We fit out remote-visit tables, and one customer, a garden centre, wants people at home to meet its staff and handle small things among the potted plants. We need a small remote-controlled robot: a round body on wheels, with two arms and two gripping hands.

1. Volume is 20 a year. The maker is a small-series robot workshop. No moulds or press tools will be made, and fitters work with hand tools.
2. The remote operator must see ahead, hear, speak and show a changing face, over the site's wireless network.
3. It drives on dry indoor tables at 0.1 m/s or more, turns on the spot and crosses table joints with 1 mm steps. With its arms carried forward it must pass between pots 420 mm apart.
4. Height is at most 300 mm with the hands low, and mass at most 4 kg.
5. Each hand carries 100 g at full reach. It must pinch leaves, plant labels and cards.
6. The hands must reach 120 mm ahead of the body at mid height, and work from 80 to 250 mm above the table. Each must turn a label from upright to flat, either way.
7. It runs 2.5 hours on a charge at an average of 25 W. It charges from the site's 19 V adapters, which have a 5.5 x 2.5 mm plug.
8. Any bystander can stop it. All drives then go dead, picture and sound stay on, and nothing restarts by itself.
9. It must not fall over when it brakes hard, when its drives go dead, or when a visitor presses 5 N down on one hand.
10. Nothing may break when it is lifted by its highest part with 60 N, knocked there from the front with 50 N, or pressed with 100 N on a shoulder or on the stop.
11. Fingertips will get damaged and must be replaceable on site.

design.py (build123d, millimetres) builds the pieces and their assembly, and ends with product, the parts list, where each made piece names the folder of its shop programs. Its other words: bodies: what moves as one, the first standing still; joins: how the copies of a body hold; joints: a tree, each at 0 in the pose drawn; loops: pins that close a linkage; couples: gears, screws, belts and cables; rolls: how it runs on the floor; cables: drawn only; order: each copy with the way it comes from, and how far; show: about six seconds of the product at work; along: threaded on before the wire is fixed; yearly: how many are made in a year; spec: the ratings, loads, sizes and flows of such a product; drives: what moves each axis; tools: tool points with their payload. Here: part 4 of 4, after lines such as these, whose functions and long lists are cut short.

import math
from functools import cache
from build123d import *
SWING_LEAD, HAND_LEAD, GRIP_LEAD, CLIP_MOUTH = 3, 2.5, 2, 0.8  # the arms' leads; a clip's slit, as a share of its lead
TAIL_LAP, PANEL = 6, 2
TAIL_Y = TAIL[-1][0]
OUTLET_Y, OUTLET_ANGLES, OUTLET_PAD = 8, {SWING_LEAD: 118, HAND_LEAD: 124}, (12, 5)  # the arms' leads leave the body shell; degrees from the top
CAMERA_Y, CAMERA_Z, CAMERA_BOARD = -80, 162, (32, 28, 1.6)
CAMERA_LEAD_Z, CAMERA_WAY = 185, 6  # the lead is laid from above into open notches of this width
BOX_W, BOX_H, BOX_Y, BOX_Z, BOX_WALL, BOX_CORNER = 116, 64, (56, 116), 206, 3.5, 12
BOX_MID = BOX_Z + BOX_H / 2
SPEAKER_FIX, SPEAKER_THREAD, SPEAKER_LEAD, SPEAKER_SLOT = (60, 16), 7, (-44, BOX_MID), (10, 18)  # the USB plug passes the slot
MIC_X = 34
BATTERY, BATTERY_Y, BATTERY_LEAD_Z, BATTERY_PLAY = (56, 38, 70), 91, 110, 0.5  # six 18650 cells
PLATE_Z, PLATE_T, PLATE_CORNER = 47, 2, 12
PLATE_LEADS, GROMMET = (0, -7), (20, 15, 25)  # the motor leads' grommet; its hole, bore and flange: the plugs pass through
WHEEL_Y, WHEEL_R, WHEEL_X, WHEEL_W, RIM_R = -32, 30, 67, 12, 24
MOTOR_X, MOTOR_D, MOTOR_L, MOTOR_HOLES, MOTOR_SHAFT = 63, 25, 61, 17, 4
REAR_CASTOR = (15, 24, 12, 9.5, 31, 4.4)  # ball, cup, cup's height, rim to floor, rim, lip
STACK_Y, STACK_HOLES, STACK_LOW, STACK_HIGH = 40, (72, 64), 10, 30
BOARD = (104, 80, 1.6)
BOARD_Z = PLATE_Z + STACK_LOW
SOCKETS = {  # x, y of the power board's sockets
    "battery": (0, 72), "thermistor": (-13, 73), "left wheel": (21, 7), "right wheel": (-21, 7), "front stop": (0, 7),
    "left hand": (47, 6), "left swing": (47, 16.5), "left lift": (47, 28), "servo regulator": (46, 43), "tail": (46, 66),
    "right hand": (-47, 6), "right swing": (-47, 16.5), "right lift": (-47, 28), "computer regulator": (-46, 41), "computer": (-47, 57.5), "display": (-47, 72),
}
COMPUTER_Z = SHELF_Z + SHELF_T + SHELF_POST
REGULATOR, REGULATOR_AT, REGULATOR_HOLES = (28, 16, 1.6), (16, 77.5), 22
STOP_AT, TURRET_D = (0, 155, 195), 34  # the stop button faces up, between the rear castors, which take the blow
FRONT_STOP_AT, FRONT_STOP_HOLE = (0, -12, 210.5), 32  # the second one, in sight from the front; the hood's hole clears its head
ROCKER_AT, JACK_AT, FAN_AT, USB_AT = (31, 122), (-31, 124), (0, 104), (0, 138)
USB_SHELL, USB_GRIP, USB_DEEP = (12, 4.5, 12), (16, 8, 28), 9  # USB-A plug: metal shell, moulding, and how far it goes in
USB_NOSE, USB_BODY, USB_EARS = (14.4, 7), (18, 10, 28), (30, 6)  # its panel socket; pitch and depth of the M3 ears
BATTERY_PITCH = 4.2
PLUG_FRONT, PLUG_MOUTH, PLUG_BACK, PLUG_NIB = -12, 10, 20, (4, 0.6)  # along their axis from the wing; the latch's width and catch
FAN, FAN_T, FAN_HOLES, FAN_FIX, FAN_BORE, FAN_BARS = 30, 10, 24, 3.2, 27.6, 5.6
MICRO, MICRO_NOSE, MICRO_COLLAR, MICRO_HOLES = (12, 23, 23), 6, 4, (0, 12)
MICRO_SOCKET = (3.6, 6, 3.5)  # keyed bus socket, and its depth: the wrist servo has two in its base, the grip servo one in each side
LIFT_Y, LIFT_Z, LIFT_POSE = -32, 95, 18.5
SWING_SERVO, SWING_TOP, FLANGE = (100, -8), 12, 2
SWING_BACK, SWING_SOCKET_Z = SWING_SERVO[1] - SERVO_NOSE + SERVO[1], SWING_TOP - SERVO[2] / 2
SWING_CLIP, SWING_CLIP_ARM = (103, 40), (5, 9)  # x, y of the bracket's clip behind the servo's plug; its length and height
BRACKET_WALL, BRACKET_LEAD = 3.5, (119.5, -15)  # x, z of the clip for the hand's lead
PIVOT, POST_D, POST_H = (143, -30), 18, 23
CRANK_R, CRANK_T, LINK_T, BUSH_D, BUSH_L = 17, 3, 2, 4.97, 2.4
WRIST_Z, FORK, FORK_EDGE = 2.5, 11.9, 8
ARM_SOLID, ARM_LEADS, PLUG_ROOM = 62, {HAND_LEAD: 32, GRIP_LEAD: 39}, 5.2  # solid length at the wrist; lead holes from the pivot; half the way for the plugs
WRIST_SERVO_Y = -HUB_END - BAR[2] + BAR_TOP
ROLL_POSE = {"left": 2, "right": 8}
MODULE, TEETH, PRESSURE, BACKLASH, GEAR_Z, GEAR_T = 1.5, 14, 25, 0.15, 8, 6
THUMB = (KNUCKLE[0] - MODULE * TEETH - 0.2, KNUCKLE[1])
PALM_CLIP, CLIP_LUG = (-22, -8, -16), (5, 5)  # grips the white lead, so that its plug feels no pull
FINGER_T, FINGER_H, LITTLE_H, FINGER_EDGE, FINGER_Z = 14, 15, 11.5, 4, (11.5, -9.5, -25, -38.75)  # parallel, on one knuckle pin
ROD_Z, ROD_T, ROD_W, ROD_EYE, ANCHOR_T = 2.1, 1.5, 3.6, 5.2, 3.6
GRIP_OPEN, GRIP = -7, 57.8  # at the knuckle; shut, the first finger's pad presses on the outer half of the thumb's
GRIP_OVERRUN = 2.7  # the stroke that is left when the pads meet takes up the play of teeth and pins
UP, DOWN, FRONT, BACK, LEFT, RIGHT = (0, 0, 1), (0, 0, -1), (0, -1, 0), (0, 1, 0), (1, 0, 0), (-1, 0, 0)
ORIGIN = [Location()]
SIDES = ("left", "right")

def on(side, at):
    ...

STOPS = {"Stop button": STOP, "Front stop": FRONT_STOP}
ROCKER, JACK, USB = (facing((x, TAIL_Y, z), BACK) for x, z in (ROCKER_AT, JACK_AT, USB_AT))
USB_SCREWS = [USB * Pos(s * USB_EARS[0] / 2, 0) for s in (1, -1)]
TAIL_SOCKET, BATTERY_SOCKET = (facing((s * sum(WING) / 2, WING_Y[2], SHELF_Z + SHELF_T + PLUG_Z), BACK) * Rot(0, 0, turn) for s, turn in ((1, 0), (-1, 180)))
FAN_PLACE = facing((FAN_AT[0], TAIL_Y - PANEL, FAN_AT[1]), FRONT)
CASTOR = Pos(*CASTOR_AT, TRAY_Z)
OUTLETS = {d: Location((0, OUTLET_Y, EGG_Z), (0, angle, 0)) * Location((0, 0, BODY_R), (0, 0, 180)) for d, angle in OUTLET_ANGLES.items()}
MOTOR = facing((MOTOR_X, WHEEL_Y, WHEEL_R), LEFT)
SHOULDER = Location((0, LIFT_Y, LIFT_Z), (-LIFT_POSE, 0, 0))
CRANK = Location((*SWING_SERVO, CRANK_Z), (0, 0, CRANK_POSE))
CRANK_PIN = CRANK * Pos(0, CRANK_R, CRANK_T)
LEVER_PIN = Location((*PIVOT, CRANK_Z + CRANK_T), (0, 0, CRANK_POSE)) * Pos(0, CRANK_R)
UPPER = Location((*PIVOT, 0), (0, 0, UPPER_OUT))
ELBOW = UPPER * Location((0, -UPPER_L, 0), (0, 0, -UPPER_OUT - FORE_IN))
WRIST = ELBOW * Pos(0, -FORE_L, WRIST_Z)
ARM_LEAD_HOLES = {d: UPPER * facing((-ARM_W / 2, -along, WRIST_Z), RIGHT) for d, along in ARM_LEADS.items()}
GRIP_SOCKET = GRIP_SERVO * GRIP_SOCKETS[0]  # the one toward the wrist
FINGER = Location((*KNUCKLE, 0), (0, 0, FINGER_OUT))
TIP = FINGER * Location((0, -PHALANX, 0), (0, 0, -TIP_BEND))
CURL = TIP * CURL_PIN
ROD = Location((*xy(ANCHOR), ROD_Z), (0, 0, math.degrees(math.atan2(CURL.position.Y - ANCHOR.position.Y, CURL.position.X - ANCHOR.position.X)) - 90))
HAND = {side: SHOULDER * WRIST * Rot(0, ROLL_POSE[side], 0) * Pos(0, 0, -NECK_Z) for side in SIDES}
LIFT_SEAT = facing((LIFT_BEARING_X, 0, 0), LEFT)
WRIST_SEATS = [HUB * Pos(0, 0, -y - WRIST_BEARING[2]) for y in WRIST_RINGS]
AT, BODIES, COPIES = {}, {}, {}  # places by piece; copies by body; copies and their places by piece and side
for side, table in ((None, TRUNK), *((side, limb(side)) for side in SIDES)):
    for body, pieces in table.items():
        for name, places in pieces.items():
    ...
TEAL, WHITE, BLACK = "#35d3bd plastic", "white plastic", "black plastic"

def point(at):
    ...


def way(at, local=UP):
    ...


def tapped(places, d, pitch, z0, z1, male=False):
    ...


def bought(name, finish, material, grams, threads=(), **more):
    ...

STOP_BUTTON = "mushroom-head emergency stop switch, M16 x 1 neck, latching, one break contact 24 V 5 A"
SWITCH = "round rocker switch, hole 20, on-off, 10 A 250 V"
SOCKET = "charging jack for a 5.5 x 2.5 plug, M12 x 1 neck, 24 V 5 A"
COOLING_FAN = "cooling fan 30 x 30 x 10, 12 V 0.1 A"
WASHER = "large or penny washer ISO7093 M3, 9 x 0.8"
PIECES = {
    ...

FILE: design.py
    "Battery plug": bought("latching cable plug, Mini-Fit Plus HCS 2 x 3, keyed, 10 A a contact", WHITE, "PA6", 3.2),
    "Tail socket": bought("panel-mount connector housing with pins, Micro-Fit 2 x 6, keyed, 5 A a contact", BLACK, "PA6", 5),
    "Tail plug": bought("latching cable plug, Micro-Fit 2 x 6, keyed, 5 A a contact", BLACK, "PA6", 3.8),
    "USB socket": bought("panel-mount USB-A socket with spring clips, two M3 ears at 30 and a lead, 5 V 1.5 A", BLACK, "PVC", 9, tapped([USB.inverse() * at for at in USB_SCREWS], 3, 0.5, -PANEL, -PANEL - USB_EARS[1])),
    "Speaker plug": bought("USB-A plug as moulded on the speaker's 3.5 mm lead, 1 A", BLACK, "PVC", 7),
    **{f"{own} body": bought(STOP_BUTTON, BLACK, "PA6", 9, tapped(ORIGIN, 16, 1, -0.5, -9.5, male=True)) for own in STOPS},
    **{f"{own} head": bought(STOP_BUTTON, "red plastic", "PA6", 7) for own in STOPS},
    **{f"{own} nut": bought("panel nut M16 x 1, 19 across flats", BLACK, "PA6", 1, tapped(ORIGIN, 16, 1, -PANEL, -PANEL - 4)) for own in STOPS},
    "Main switch body": bought(SWITCH, BLACK, "PA6", 4.1),
    "Main switch rocker": bought(SWITCH, BLACK, "PA6", 1.6),
    "Charging socket": bought(SOCKET, BLACK, "PA6", 4, tapped(ORIGIN, 12, 1, -0.5, -10, male=True)),
    "Socket nut": bought("panel nut M12 x 1, 14 across flats", "nickel", "brass", 1, tapped(ORIGIN, 12, 1, -PANEL, -PANEL - 2)),
    "Plate grommet": bought("rubber grommet for a 20 mm hole, 20 x 15, 2 mm panel", "black rubber", "rubber", 1.6),
    "Cable tie": bought("nylon cable tie 3.6 wide, drawn tight and cut off", WHITE, "PA6", 0.3, flexible=True),
    "Fan frame": bought(COOLING_FAN, BLACK, "PBT-GF30", 5.2),
    "Fan rotor": bought(COOLING_FAN, BLACK, "PBT-GF30", 3.6),
    "Long standoff": bought(f"male-female hexagon standoff M3 x {STACK_HIGH} + 6, 5.5 across flats, brass", "brass", "brass", 6.7,
                            tapped(ORIGIN, 3, 0.5, -0.75, -6, male=True) + tapped(ORIGIN, 3, 0.5, STACK_HIGH, STACK_HIGH - 6)),
    **{name: bought(WASHER, "blackened steel", "steel", 0.35) for name in ("Keeper washer", "Upper pivot washer", "Lower pivot washer")},
    "Knuckle washer": bought("large or penny washer M2.5, 8 x 0.8", "blackened steel", "steel", 0.28),
}


def named(name, side=None):
    return list(COPIES[name, side])


def one(name, side=None):
    return named(name, side)[0]


def place(name, side=None):
    return COPIES[name, side][one(name, side)]


def hinge(name, fixed, moves, at, span=None, sign=1, **more):
    """A hinge about the z of a place."""
    return {"name": name, "type": "hinge", "on": fixed, "moves": moves, "at": point(at), "axis": way(at, (0, 0, sign)), **({"range": span} if span else {}), **more}


LIFT_RANGE, SWING_RANGE, ROLL = [-15 - LIFT_POSE, 75 - LIFT_POSE], [-30, 35], 90  # lift: + up; swing: + in; from the pose as drawn; the controller narrows the inward swing as the arm rises
GRASP = (-12, -56, 18)  # the middle of what a hand holds, between the pads


def limb_joints(side):
    s, hand = 1 if side == "left" else -1, HAND[side]
    rows = [  # joint, the body that it is on, the body that moves, its place, range, sense
        ("wheel", None, "wheel", MOTOR, None, s),
        ("lift", None, "shoulder", SHOULDER * LIFT_SEAT, LIFT_RANGE, -s),
        ("swing", "shoulder", "arm", SHOULDER * Pos(*PIVOT), SWING_RANGE, -s),
        ("crank", "shoulder", "crank", SHOULDER * CRANK, None, -s),
        ("swing link", "crank", "swing link", SHOULDER * CRANK_PIN * Pos(0, 0, BUSH_L / 2), None, -s),
        ("wrist", "arm", "hand", SHOULDER * WRIST * WRIST_SEATS[0], [ROLL_POSE[side] - ROLL, ROLL_POSE[side] + ROLL], s),
        ("grip", "hand", "thumb", hand * Pos(*THUMB, GEAR_Z), [GRIP_OPEN, GRIP], s),
        ("knuckle", "hand", "fingers", hand * FINGER, None, -s),
        ("fingertips", "fingers", "fingertips", hand * TIP * Pos(0, 0, FINGER_Z[1]), None, -s),
        ("finger link", "hand", "finger link", hand * ROD * Pos(0, 0, ROD_T / 2), None, -s),
    ]
    return [hinge(f"{side} {name}", f"{side} {fixed}" if fixed else "frame", f"{side} {moves}", on(side, at), span, sense) for name, fixed, moves, at, span, sense in rows]


def limb_loops(side):
    """The parallelogram from the swing servo to the arm, and the crossed link that curls the fingertips."""
    pins = [("swing link", "arm", SHOULDER * LEVER_PIN * Pos(0, 0, BUSH_L / 2)), ("finger link", "fingertips", HAND[side] * CURL * Pos(0, 0, ROD_Z + ROD_T / 2))]
    return [{"between": [f"{side} {a}", f"{side} {b}"], "at": point(on(side, at)), "axis": way(on(side, at))} for a, b, at in pins]


def limb_drives(side):
    rows = [  # joint, motor, its output, rated and peak N m, degrees a second
        ("wheel", "Wheel motor", "Motor shaft", 0.15, 0.5, 288),
        ("lift", "Lift servo", "Lift horn", 1.0, 2.9, 60),
        ("swing", "Swing servo", "Swing horn", 0.5, 1.5, 60),
        ("wrist", "Wrist servo", "Wrist horn", 0.08, 0.23, 90),
        ("grip", "Grip servo", "Grip horn", 0.15, 0.44, 70),
    ]
    return [{"joint": f"{side} {joint}", "by": [one(motor, side), one(output, side)], "rated": rated, "peak": peak, "speed": speed} for joint, motor, output, rated, peak, speed in rows]


def limb_joins(side):
    own = side.title()
    rows = [
        *[(f"{end} swing bearing outer ring", f"{own} bracket", "press") for end in ("Upper", "Lower")],
        ("Lift bearing outer ring", "Cheek", "press"),
        ("Cradle dowel", "Lift shaft", "press"),
        ("Lift bearing inner ring", "Lift shaft", "press"),
        *[(f"{name} bearing inner ring", "Wrist hub", "press") for name in ("Wrist", "Rear wrist")],
        ("Lever insert", f"{own} arm top", "press"),  # knurled, and melted in with a hot tip
        ("Link pin", f"{own} palm", "glue"),
        ("Thumb pad", f"{own} thumb", "glue"),
    ]
    in_pairs = [*[(f"{kind} finger pad", f"{kind} fingertip", "glue") for kind in ("Short", "Long")], *[(f"{end} pin clip", "Finger pin", "snap") for end in ("Upper", "Lower")]]
    return [[one("Rear castor cup", side), one("Under tray"), "glue"],
            *[[a, b, how] for first, second, how in rows for a in named(first, side) for b in named(second, side)],
            *[[a, b, how] for first, second, how in in_pairs for a, b in zip(named(first, side), named(second, side))]]


def each_side(rows):
    return [row for side in SIDES for row in rows(side)]


INSERTS = {"Frame insert": "Frame", "Cheek insert": "Frame", "Hood insert": "Hood", "Chin insert": "Chin", "Body insert": "Body shell", "Tail insert": "Tail cover", "Mast insert": "Mast", "Strap insert": "Mast"}
TRUNK_JOINS = [
    *[(insert, host, "press") for insert, host in INSERTS.items()],  # knurled, and melted in with a hot tip
    *[(name, "Base plate", "press") for name in ("Short standoff", "Tray standoff")],  # self-clinching: the sheet flows into an undercut
    ("Display foam", "Frame", "glue"),
    ("Battery pad", "Battery strap", "glue"),
    ("Display board", "Display", "glue"),
    ("Camera lens", "Camera", "glue"),
    ("Camera socket", "Camera", "solder"),
    ("Computer ports", "Computer", "solder"),
    *[(name, "Power board", "solder") for name in ("Wheel driver", "Charger")],
    *[(f"{name} socket", "Board tray", "snap") for name in ("Battery", "Tail")],
    *[(f"{name} plug", f"{name} socket", "snap") for name in ("Battery", "Tail")],
    ("Speaker plug", "USB socket", "snap"),  # the socket's spring clips drop into the windows of its shell
    ("Microphone", "Speaker box", "clamp"),
    ("Main switch body", "Tail cover", "snap"),
    ("Cable tie", "Tail cover", "tie"),
]
TRUNK_JOINTS = [
    *[{"name": f"{side} castor", "type": "ball", "on": "frame", "moves": f"{side} castor", "at": point(on(side, CASTOR) * Pos(0, 0, REAR_CASTOR[0] / 2 - REAR_CASTOR[3])),
       "axis": list(LEFT), "range": [-180, 180], "slack": True} for side in SIDES],
    hinge("fan", "frame", "fan", FAN_PLACE * Pos(0, 0, FAN_T / 2)),
    hinge("main switch", "frame", "main switch", ROCKER * Rot(0, -90, 0), [0, 20], holds_by=[one("Main switch rocker"), one("Main switch body")]),
    *[{"name": own.lower(), "type": "slide", "on": "frame", "moves": own.lower(), "at": point(at), "axis": list(DOWN), "range": [0, 4], "holds_by": [one(f"{own} head"), one(f"{own} body")]}
      for own, at in STOPS.items()],
]


def put(*names, side=None, frm=None, travel=25, **more):
    """A step of assembly; without a way, the copies come along their own axis."""
    return {"put": [copy for name in names for copy in ([name] if name[0] == "@" else named(name, side))], "from": list(frm or way(place(names[0], side))), "travel": travel, **more}


def group(name, first, *steps, side=None):
    return {"group": name, "steps": [{"put": [copy for piece in first for copy in named(piece, side)]}, *steps]}


def drive_steps(side):
    step = lambda *names, **more: put(*names, side=side, **more)
    return [step("Wheel motor", "Motor shaft", frm=DOWN, travel=35), step("Motor screw"), step("Wheel", "Tyre"), step("Wheel set screw", travel=35)]


def shoulder_steps(side):
    own, step = side.title(), lambda *names, **more: put(*names, side=side, **more)
    out, inward = way(place("Cheek", side)), way(place("Cheek", side), DOWN)
    return [
        group(f"{side} cheek", ["Cheek"], step("Lift servo", "Lift horn", frm=inward), step("Lift servo screw"),
              group(f"{side} lift shaft", ["Lift shaft"], step("Cradle dowel"), step("Lift bearing outer ring", "Lift bearing inner ring", frm=inward), side=side),
              step(f"@{side} lift shaft", frm=out), step("Keeper washer"), step("Keeper screw"), side=side),
        step(f"@{side} cheek", frm=out, travel=70), step("Cheek screw"),
        step(f"{own} cradle", frm=out), step("Shaft screw"),
        step("Swing servo", "Swing horn", frm=out, travel=40), step("Cradle top screw"), step("Cradle bottom screw"),
        group(f"{side} bracket", [f"{own} bracket"],
              step("Lower swing bearing outer ring", "Lower swing bearing inner ring"), step("Swing pin", travel=40),
              step("Upper swing bearing outer ring", "Upper swing bearing inner ring"), side=side),
        step(f"@{side} bracket", frm=out, travel=40), step("Bracket top screw"), step("Bracket bottom screw"), step("Crank"), step("Crank screw"),
    ]


def arm_steps(side):
    own, step = side.title(), lambda *names, **more: put(*names, side=side, **more)
    shoulder, hand = on(side, SHOULDER), on(side, HAND[side])
    s = 1 if side == "left" else -1
    out, up, down = way(place("Cheek", side)), way(shoulder), way(shoulder, DOWN)
    ahead, behind, top = way(hand, FRONT), way(hand, BACK), way(hand)
    return [
        step(f"{own} arm bottom", frm=down, travel=40), step("Lower pivot washer"), step("Lower pivot screw"),
        group(f"{side} wrist", ["Wrist hub"], step("Wrist bearing outer ring", "Wrist bearing inner ring", frm=behind),
              step("Wrist spacer", frm=behind), step("Rear wrist bearing outer ring", "Rear wrist bearing inner ring", frm=behind),
              step("Wrist servo", "Wrist horn", frm=behind), step("Hub screw", travel=35), step("Wrist mount"), step("Wrist servo screw"), side=side),
        step(f"@{side} wrist", frm=up, travel=40), step("Wrist mount screw"),
        group(f"{side} arm top", [f"{own} arm top"], step("Lever insert"), side=side),
        step(f"@{side} arm top", frm=up, travel=40), step("Arm screw"), step("Cuff screw"), step("Upper pivot washer"), step("Upper pivot screw"),
        step("Lever spacer"), step("Swing link"), step("Crank bush"), step("Crank pin screw"), step("Lever bush"), step("Lever pin screw"),
        step("Cap", path=[[4 * v for v in up], [14 * u + 10 * o for u, o in zip(up, out)], [50 * v for v in out]]), step("Cap screw"), step("Dish", frm=down), step("Dish screw"),
        group(f"{side} palm", [f"{own} palm"], step("Link pin"), side=side),
        step(f"@{side} palm", frm=ahead), step("Palm screw", travel=40),
        step("Grip servo", "Grip horn", frm=top, travel=50), step("Grip servo screw", travel=45),
        step("Finger link", frm=top, path=[[3 * v for v in top], [30 * v for v in ahead]]),
        step(f"{own} finger comb", frm=way(hand, (s, 0, 0)), travel=40), step("Knuckle pin", travel=80), step("Lower knuckle screw"), step("Knuckle washer"), step("Upper knuckle screw"),
        step("Short fingertip", "Long fingertip", "Little fingertip", frm=way(on(side, HAND[side] * FINGER), FRONT)), step("Finger pin", frm=top, travel=80),
        step("Upper pin clip", "Lower pin clip", frm=way(place("Upper pin clip", side), FRONT), travel=4), step("Short finger pad", "Long finger pad", travel=5),
        group(f"{side} thumb", [f"{own} thumb"], step("Thumb pad"), side=side), step(f"@{side} thumb", frm=top), step("Thumb screw"),
    ]


# Service: with the under tray off and the tail drawn back, the tail's and the battery's plugs lie free beside the mast, and the battery slides out.
# With mast and body shell off too, a finger reaches the power board's sockets from the side. Arms and hands are unplugged at their servos.
ORDER = [
    {"put": named("Base plate")}, put("Short standoff", frm=DOWN), put("Tray standoff", frm=UP), put("Plate grommet"),
    group("frame", ["Frame"], put("Frame insert"), {"put": named("Cheek insert")[:4], "from": list(LEFT), "travel": 10}, {"put": named("Cheek insert")[4:], "from": list(RIGHT), "travel": 10}, put("Display foam")),
    put("@frame", frm=FRONT, travel=60), put("Frame screw"),
    group("face", ["Face ring"],
          group("camera", ["Camera bracket"], put("Camera", "Camera lens", "Camera socket"), put("Camera screw")),
          put("@camera", frm=FRONT), put("Camera bracket screw"), put("Display carrier", frm=BACK), put("Display", "Display board", frm=BACK)),
    put("@face", frm=FRONT, travel=40), put("Face screw"),
    *each_side(drive_steps), *each_side(shoulder_steps),
    group("power board", ["Power board"], put("Wheel driver"), put("Charger")), put("@power board", frm=UP, path=[[0, 0, 3], [0, 120, 0]]), put("Long standoff"),
    group("computer", ["Board tray"], put("Battery socket", "Tail socket", frm=FRONT),
          put("Computer", "Computer ports"), put("Computer screw"), put("Computer regulator", "Servo regulator"), put("Regulator screw")),
    put("@computer", frm=BACK, travel=120), put("Stack screw"),
    group("chin", ["Chin"], put("Chin insert")), put("@chin", frm=FRONT, travel=70), put("Chin screw"),
    group("hood", ["Hood"], put("Hood insert")), put("@hood", frm=FRONT, travel=150), put("Hood screw"),
    put("Front stop body", "Front stop head", travel=45), put("Front stop nut", frm=DOWN, travel=40),
    group("body shell", ["Body shell"], put("Body insert")), put("@body shell", frm=BACK, travel=210), put("Body screw"),
    group("mast", ["Mast"], put("Mast insert"), put("Strap insert"), put("Speaker box", frm=FRONT, travel=70), put("Speaker", frm=FRONT, travel=70), put("Speaker screw"), put("Microphone", frm=FRONT)),
    put("@mast", frm=BACK, travel=120), put("Mast screw"), put("Battery", frm=BACK, travel=70),
    group("strap", ["Battery strap"], put("Battery pad")), put("@strap", frm=BACK), put("Strap screw"), put("Battery plug"), put("Tail plug"),
    group("tail", ["Tail cover"], put("Tail insert"), put("Stop button body", "Stop button head", travel=45), put("Stop button nut", frm=DOWN, travel=40),
          put("Fan frame", "Fan rotor"), put("Fan screw"), put("Fan nut"), put("Charging socket"), put("Socket nut", frm=FRONT),
          put("Main switch body", "Main switch rocker"), put("USB socket", frm=FRONT), put("USB socket screw")),
    put("@tail", frm=BACK, travel=110), put("Tail screw"), put("Speaker plug"),
    group("under tray", ["Under tray"], *[put("Rear castor cup", "Rear castor ball", side=side, frm=DOWN) for side in SIDES], put("Front glide", frm=DOWN), put("Glide screw")),
    put("@under tray", frm=DOWN, travel=50), put("Tray screw", travel=45),
    *each_side(arm_steps),
    {"put": named("Cable tie"), "in_place": "tied"},
]


def lead(cores, d, colour, *through):
    """A cable through points on the frame, or through (body, point)."""
    bodies, points = zip(*[p if isinstance(p[0], str) else ("frame", p) for p in through])
    points = [Vector(*p) for p in points]
    runs = [(b - a).normalized() for a, b in zip(points, points[1:])]
    ways = [(a + b).normalized() for a, b in zip(runs[:1] + runs, runs + runs[-1:])]
    return {"d": d, "finish": f"{colour} rubber", "cores": cores, "through": [[body, [round(v, 2) for v in p], [round(v, 3) for v in w]] for body, p, w in zip(bodies, points, ways)]}


def plug(name, dx=0, dy=0):
    """The end of a lead that stands in one of the power board's sockets."""
    x, y = SOCKETS[name]
    return [(x + dx, y + dy, BOARD_Z + BOARD[2] + z) for z in (0, 6)]


def limb_leads(side):
    s = 1 if side == "left" else -1
    flip = lambda *points: [(s * x, y, z) for x, y, z in points]
    along = lambda body, frame, *points: [(f"{side} {body}", point(on(side, frame * Pos(*p)))) for p in points]
    outlet = lambda d: [point(OUTLETS[d] * Pos(0, 0, z)) for z in (-OUTLET_PAD[1] - 4, -OUTLET_PAD[1], 0, 4)]
    wall = lambda d, *steps: along("arm", SHOULDER * ARM_LEAD_HOLES[d], *[(0, 0, z) for z in steps])
    servo_base = lambda x, *steps: along("arm", SHOULDER * WRIST, *[(x * PLUG_ROOM / 2, WRIST_SERVO_Y + MICRO[2] + y, -MICRO_HOLES[1] / 2) for y in steps])
    clip_x, clip_y = SWING_CLIP
    return [
        lead(6, 3, "black", *plug(f"{side} wheel"), *flip((17, 4, 74), (9, -2, 76), (2, -6, 66), (3, PLATE_LEADS[1], PLATE_Z), (4, -9, 38), (7, -15, 31.5), (8, WHEEL_Y + MOTOR_D / 2 - 2, WHEEL_R))),
        lead(3, 3.5, "black", *plug(f"{side} lift"), *flip((47.5, 27, 80), (47.5, 18, 92), (47, 8, LIFT_Z), (47, 1, LIFT_Z))),
        lead(3, SWING_LEAD, "black", *plug(f"{side} swing"), *flip((50, 14, 74), (59, 10, 79), (69, OUTLET_Y, 77), *outlet(SWING_LEAD), (97, 11, 58), (101, 21, 50), (103, 34, 54)),
             *along("shoulder", SHOULDER, (clip_x, clip_y + 24, SWING_SOCKET_Z - 3), *[(clip_x, clip_y + y, SWING_SOCKET_Z) for y in (11, SWING_CLIP_ARM[0], 0)],
                    *[(SWING_SERVO[0], SWING_BACK + y, SWING_SOCKET_Z) for y in (1, -2)])),
        lead(3, HAND_LEAD, "black", *plug(f"{side} hand"), *flip((50, 7, 71.5), (57, OUTLET_Y, 74), (65, OUTLET_Y, 71), *outlet(HAND_LEAD), (95, 8, 48), (108, 9, 45), (120, 11, 53)),
             *along("shoulder", SHOULDER, (124, SWING_BACK + 14, -15), *[(BRACKET_LEAD[0], y, BRACKET_LEAD[1]) for y in (15, 10, -10, -15)], (116, -38, -12), (117, -60, -5)),
             *wall(HAND_LEAD, 14, 4, 0, -2.5, -5), *along("arm", SHOULDER * UPPER, (0, -38, 1), (3, -56, 0)),
             *along("arm", SHOULDER * ELBOW, (2, -5, 0), (6.5, -22, -1)), *along("arm", SHOULDER * WRIST, (4, 65, -5)), *servo_base(1, 6, -MICRO_SOCKET[2])),
        lead(3, GRIP_LEAD, "white", *servo_base(-1, -MICRO_SOCKET[2], 6), *along("arm", SHOULDER * WRIST, (-5, 65, -4)), *along("arm", SHOULDER * ELBOW, (-8.3, -22, 2)),
             *along("arm", SHOULDER * UPPER, (-4, -60, 3), (-3, -45, WRIST_Z)), *wall(GRIP_LEAD, -4.5, -2.5, 0, 2),
             *along("arm", SHOULDER * WRIST, (-48, 92, 5), (-49, 72, 10), (-45, 55, 11.5), (-41, 37, 5), (-37, 22, -12)),
             *along("hand", HAND[side], (-32, 10, -31), (-25, -3, -31), *[(*PALM_CLIP[:2], PALM_CLIP[2] + z) for z in (-5, -2.5, 2.5, 5)]),
             *along("hand", HAND[side] * GRIP_SOCKET, (0, -2, 7.5), (0, 0, 2), (0, 0, -MICRO_SOCKET[2]))),
    ]


def wing(at, x, z, *steps):
    """The end of a lead in one of the wings' sockets or plugs, x and z from its middle."""
    return [(at.position.X + x, at.position.Y + y, at.position.Z + z) for y in steps]


def battery_leads(k, d, colour, z, socket, x):
    """One core of a pair, each on a contact of its own: from the pack to its plug, and from the wing's socket to the board."""
    across_pair, contact = k * d / 2, -k * BATTERY_PITCH / 2
    return [
        lead(1, d, colour, *[(-12 + across_pair, BATTERY_Y + BATTERY[1] + y, BATTERY_LEAD_Z + z) for y in (0, 5)], (-21 + k, 145 + across_pair, 109 + z), (-40 - k, 145 + across_pair, 108 + z),
             *wing(BATTERY_SOCKET, contact, z, PLUG_BACK + 5, PLUG_BACK)),
        lead(1, d, colour, *wing(BATTERY_SOCKET, contact, z, PLUG_FRONT, PLUG_FRONT - 5), (-51 - z / 2 - k, 87 - z / 2 + k, 102 + z / 2), (-50 - z, 84 + across_pair, 84), (-36, 83 + across_pair, 75 - z),
             (SOCKETS[socket][0] + x - 9, 80 + across_pair, 76 - z), *plug(socket, x, across_pair)[::-1]),
    ]


def tail_lead(k, z, d, colour, *through):
    """One core of a pair, from the tail's plug."""
    return lead(1, d, colour, *wing(TAIL_SOCKET, 1.5 * k, z, PLUG_BACK, PLUG_BACK + 4), *through)


# Rails. Battery: 11.1 V, 20 A, by its plug on the right wing to the 15 A fuse F1 of the power board. Every fuse sits in a holder.
#   Each pole takes two of the plug's contacts and two cores of 1 mm2: 20 A, against 15.1 A with everything stalled. The other two are the thermistor's.
#   Charging, 12.6 V 2 A: jack (a 15 to 24 V adapter) > F3 3 A > charger > F12 3 A > pack. Its diode keeps the jack dead and bars a reversed plug; it reads the pack's thermistor.
#   Switched, 11.1 V: F2 3 A > main switch > controller, fan (0.1 A), computer regulator and stop circuit, by the tail's plug on the left wing, 0.35 mm2.
#   Logic, 5 V 2.9 A: computer regulator > computer (1.6 A), and from its USB ports the camera and speaker (0.9 A of their 1.2); F11 1 A > display (0.4 A).
#     The microphone takes 3.3 V and its I2S lines from the computer's pin header.
#   Drives, 11.1 V, 13.5 A with every motor stalled: transistor Q2 and the contact of relay K1, in series. Both are held on by the voltage across K1's coil,
#     which lies behind the main switch and the two stop buttons, all in series, so each of them cuts every motor twice.
#     Q2 comes on after the contact has closed, and charges the rail's capacitors with under 3 A.
#     The controller reads the rail on both sides of the contact, and gives no reset if either stayed live after the last stop.
#     The relay holds itself, and once it has dropped only the controller's reset pulse, which the operator must ask for, brings it in again.
#     At rest it lays the drive rail across a resistor, so the lift motors brake the sinking arms.
#     Wheel motors (1.5 A stall) and their encoders: one current-limiting wheel driver each, a six-core lead of 0.2 mm2 each.
#     Lift servos (2.7 A stall): F4 and F5, 3 A, a bus lead of 0.35 mm2 each. Swing servos (1.4 A stall): F6 and F7, 2 A, a bus lead of 0.25 mm2 each.
#   Small servos, 6 V 3.8 A: F8 3 A > servo regulator > F9 and F10, 2 A > hand lead of 0.2 mm2 > wrist servo (0.7 A stall) > white lead > grip servo (1.2 A stall).
#   The servos' encoders answer on the bus, which has a buffer and a UART of its own. The controller hears the computer on a second one, and stops the wheels when that is silent.
#   It also reads the stop circuit, and the pack's voltage, so that it parks the arms before the pack cuts out. Lift, swing and grip are limited to their rated torque in the servos.
# At the ends of their ranges the loops leave each lift 25 mm of slack and each wrist 20 mm; those in the tail let it slide 70 mm back to be unplugged.
# Every lead comes with its keyed plugs and is laid into open clips; sockets of one kind have one pin-out. The plugs at boards and servos are left out
USB_X, USB_Z = 34, COMPUTER_Z + 7
CABLES = [
    *each_side(limb_leads),
    *[core for k in (1, -1) for pair in ((2.5, "red", 4, "battery", 2.5), (2.5, "black", 0, "battery", -2.5), (1.2, "white", -4, "thermistor", 0)) for core in battery_leads(k, *pair)],
    lead(8, 4, "black", *plug("tail"), (48, 70, 79), (50, 80, 95), *wing(TAIL_SOCKET, 0, -4, PLUG_FRONT - 7, PLUG_FRONT)),
    lead(4, 3.5, "black", (USB_X, 39, USB_Z - 0.5), (48, 39, USB_Z - 0.5), (61, 49, 107), (59, 70, 113), *wing(TAIL_SOCKET, 0, 7, PLUG_FRONT - 9, PLUG_FRONT)),  # the speaker's USB line
    lead(4, 3.5, "black", *wing(TAIL_SOCKET, 0, 0, PLUG_BACK, PLUG_BACK + 5), (47, 152, 117), (40, 152, 138), (30, 144, 153), (16, 133, 151), (5, 136, 141),
         *[(USB_AT[0], TAIL_Y - PANEL - USB_BODY[2] - y, USB_AT[1]) for y in (5, 0)]),
    *[tail_lead(k, 8, 1.5, "red", (47 + k, 141, 124), (40 + k, 138, 154), (22, 135, 172 + k), (0, 133, 176 + k), (-20, 135, 170 + k), (-25 - k, 139, 156), (-15, 144 + k, 148),
                (4.4 * k - 3, 152 + k, 149), *[(4.4 * k, STOP_AT[1], STOP_AT[2] - z) for z in (39, 34)]) for k in (1, -1)],
    *[tail_lead(k, -3, 1.5, "red", (44 + k, 145, 96), (26, 148, 84 - k), (0, 148, 80 - k), (-16 - k, 147, 90), (-8, 143, 104 + k), (10, 142, 115 + 2 * k), (24, 145, 121 + 3 * k),
                *[(ROCKER_AT[0], TAIL_Y - y, ROCKER_AT[1] + 3.5 * k) for y in (27, 22)]) for k in (1, -1)],
    *[tail_lead(k, -6, 1.5, colour, (40, 150, 96 + k), (14, 157, 88 + k), (-14, 157, 88 + k), (-36, 153, 96 + k), (-46 - k, 150, 114), (-45 - k, 144, 132), (-35, 144, 133 + 2 * k),
                *[(JACK_AT[0], TAIL_Y - y, JACK_AT[1] + 2 + 2 * k) for y in (26, 18.5)]) for k, colour in ((1, "red"), (-1, "black"))],
    *[tail_lead(k, -9, 1.2, colour, (44, 141, 90 + k), (32, 141, 78 + k), (12, 141, 72 + k), (-14, 141, 72 + k), (-33, 146, 81 + k), (-35, 158, 93 + k), (-27, 170, FAN_AT[1] - 6 + k),
                (-FAN / 2, TAIL_Y - PANEL - FAN_T / 2, FAN_AT[1] - 6 + k)) for k, colour in ((1, "red"), (-1, "black"))],
    *[lead(cores, 3, "black", *plug(name), (s * 43, 47, 76), (s * 32, 58, 81), (s * 21, 72, 82), *[(s * REGULATOR_AT[0], REGULATOR_AT[1], COMPUTER_Z - z) for z in (7, 0)])
      for name, cores, s in (("servo regulator", 4, 1), ("computer regulator", 3, -1))],
    lead(6, 3, "black", *plug("computer"), (-49, 58, 85), (-54, 60, 112), (-43, 64, 120), (-32, 64.5, 115), (-28, 64.5, COMPUTER_Z + 10)),
    lead(19, 4, "black", (0, -44, 131.5), (0, -38, 131), (-8, -18, 118), (-16.5, 2, COMPUTER_Z + 4), (-16.5, 11, COMPUTER_Z + 3.2)),  # display, video
    lead(2, 2.5, "black", *plug("display"), (-52, 68, 76), (-58, 45, 92), (-54, 14, 116), (-35, -8, 128), (-7, -35, 131.5), (-5, -44, 131.5)),  # display, supply
    lead(4, 3, "black", (0, CAMERA_Y - CAMERA_BOARD[2], 177.5), (0, -73, 178.5), (0, -64, 181.5), (0, -57, 184), (0, -46, CAMERA_LEAD_Z), (10, -20, 176), (20, -2, 168), (50, 15, 145), (62, 30, 120), (52, 38, USB_Z + 5), (USB_X, 39, USB_Z + 5)),
    *[lead(1, 1.5, "red", *plug("front stop", k), (k, 1, 76), (k, -3, 92), (2 * k, -8, 130), *[(4.4 * k, FRONT_STOP_AT[1], FRONT_STOP_AT[2] - z) for z in (39, 34)]) for k in (1, -1)],
    lead(5, 2, "black", (MIC_X, BOX_Y[0] + 5, BOX_Z - 1.1), (MIC_X, 66, 202), (30, 66, 175), (12, 64.5, 125), (10, 64.5, COMPUTER_Z + 10)),  # microphone
    lead(4, 3.5, "black", *[(USB_AT[0], TAIL_Y + USB_SHELL[2] - USB_DEEP + USB_GRIP[2] + y, USB_AT[1]) for y in (0, 4)], (-7, 228, 136), (-28, 229, 128), (-48, 203, 112),  # speaker
         (-64, 174, 98), (-73, 148, 102), (-75, 139, 116), (-81, 133, 133), (-85, 131, 148), (-80, 138, 160), (-72, 150, 160), (-64, 162, 149), (-61, 167, 132),
         (-64, 161, 112), (-69, 149, 107), (-71.5, 142, 116), (-76, 137, 133), (-77, 142, 143), (-71, 153, 146), (-60, 166, 142), (-48, 177, 153), (-33, 171, 181), (-30, 151, 206), (-38, 134, 231), (SPEAKER_LEAD[0], 121, BOX_MID), (SPEAKER_LEAD[0], BOX_Y[1] - BOX_WALL, BOX_MID)),
]


def pose(seconds, **moves):
    return {"move": {name.replace("_", " "): value for name, value in moves.items()}, "seconds": seconds}

product = {
    "name": "Tabletop avatar robot with two gripping hands",
    "yearly": 20,
    "pieces": PIECES,
    "bodies": BODIES,
    "joins": [[copy, one(host), how] for name, host, how in TRUNK_JOINS for copy in named(name)] + each_side(limb_joins),
    "joints": each_side(limb_joints) + TRUNK_JOINTS,
    "loops": each_side(limb_loops),
    "couples": [{"follows": f"{side} knuckle", "drive": f"{side} grip", "ratio": 1, "between": [f"{side.title()} finger comb-1", f"{side.title()} thumb-1"]} for side in SIDES],
    "drives": each_side(limb_drives),
    "tools": [{"on": f"{side.title()} palm-1", "at": point(on(side, HAND[side] * Pos(*GRASP))), "payload_kg": 0.1} for side in SIDES],
    "rolls": {"along": list(FRONT), "wheels": [[f"{side} wheel", one("Tyre", side)] for side in SIDES]},
    "cables": CABLES,
    "order": ORDER,
    "show": [
        pose(1.2, roll=120, left_swing=-25, right_swing=-25, left_lift=-25, right_lift=-25),
        pose(1, left_swing=18, right_swing=18),
        pose(0.7, left_grip=GRIP - GRIP_OVERRUN, right_grip=GRIP - GRIP_OVERRUN),
        pose(1.2, left_lift=35, right_lift=35, left_swing=0, right_swing=-10),
        pose(0.9, left_wrist=60, right_wrist=-60),
        pose(1.2, roll=0, left_lift=0, right_lift=0, right_swing=0, left_wrist=0, right_wrist=0, left_grip=0, right_grip=0),
    ],
    "spec": {
        "grams": 3330, "volts": 11.1, "watts": 25, "run_hours": 2.5,
        "loads": [
            {"on": "Speaker box-1", "newtons": 60, "way": list(UP)},  # lifted by it, with a jerk
            {"on": "Speaker box-1", "newtons": 50, "way": list(BACK)},  # a knock
            {"on": "Stop button head-1", "newtons": 100, "way": list(DOWN)},
            {"on": "Front stop head-1", "newtons": 100, "way": list(DOWN)},
            {"on": "Cap-1", "newtons": 100, "way": list(DOWN)},
            {"on": "Left palm-1", "newtons": 13, "way": list(DOWN)},  # the lift servo at its stall
        ],
    },
}
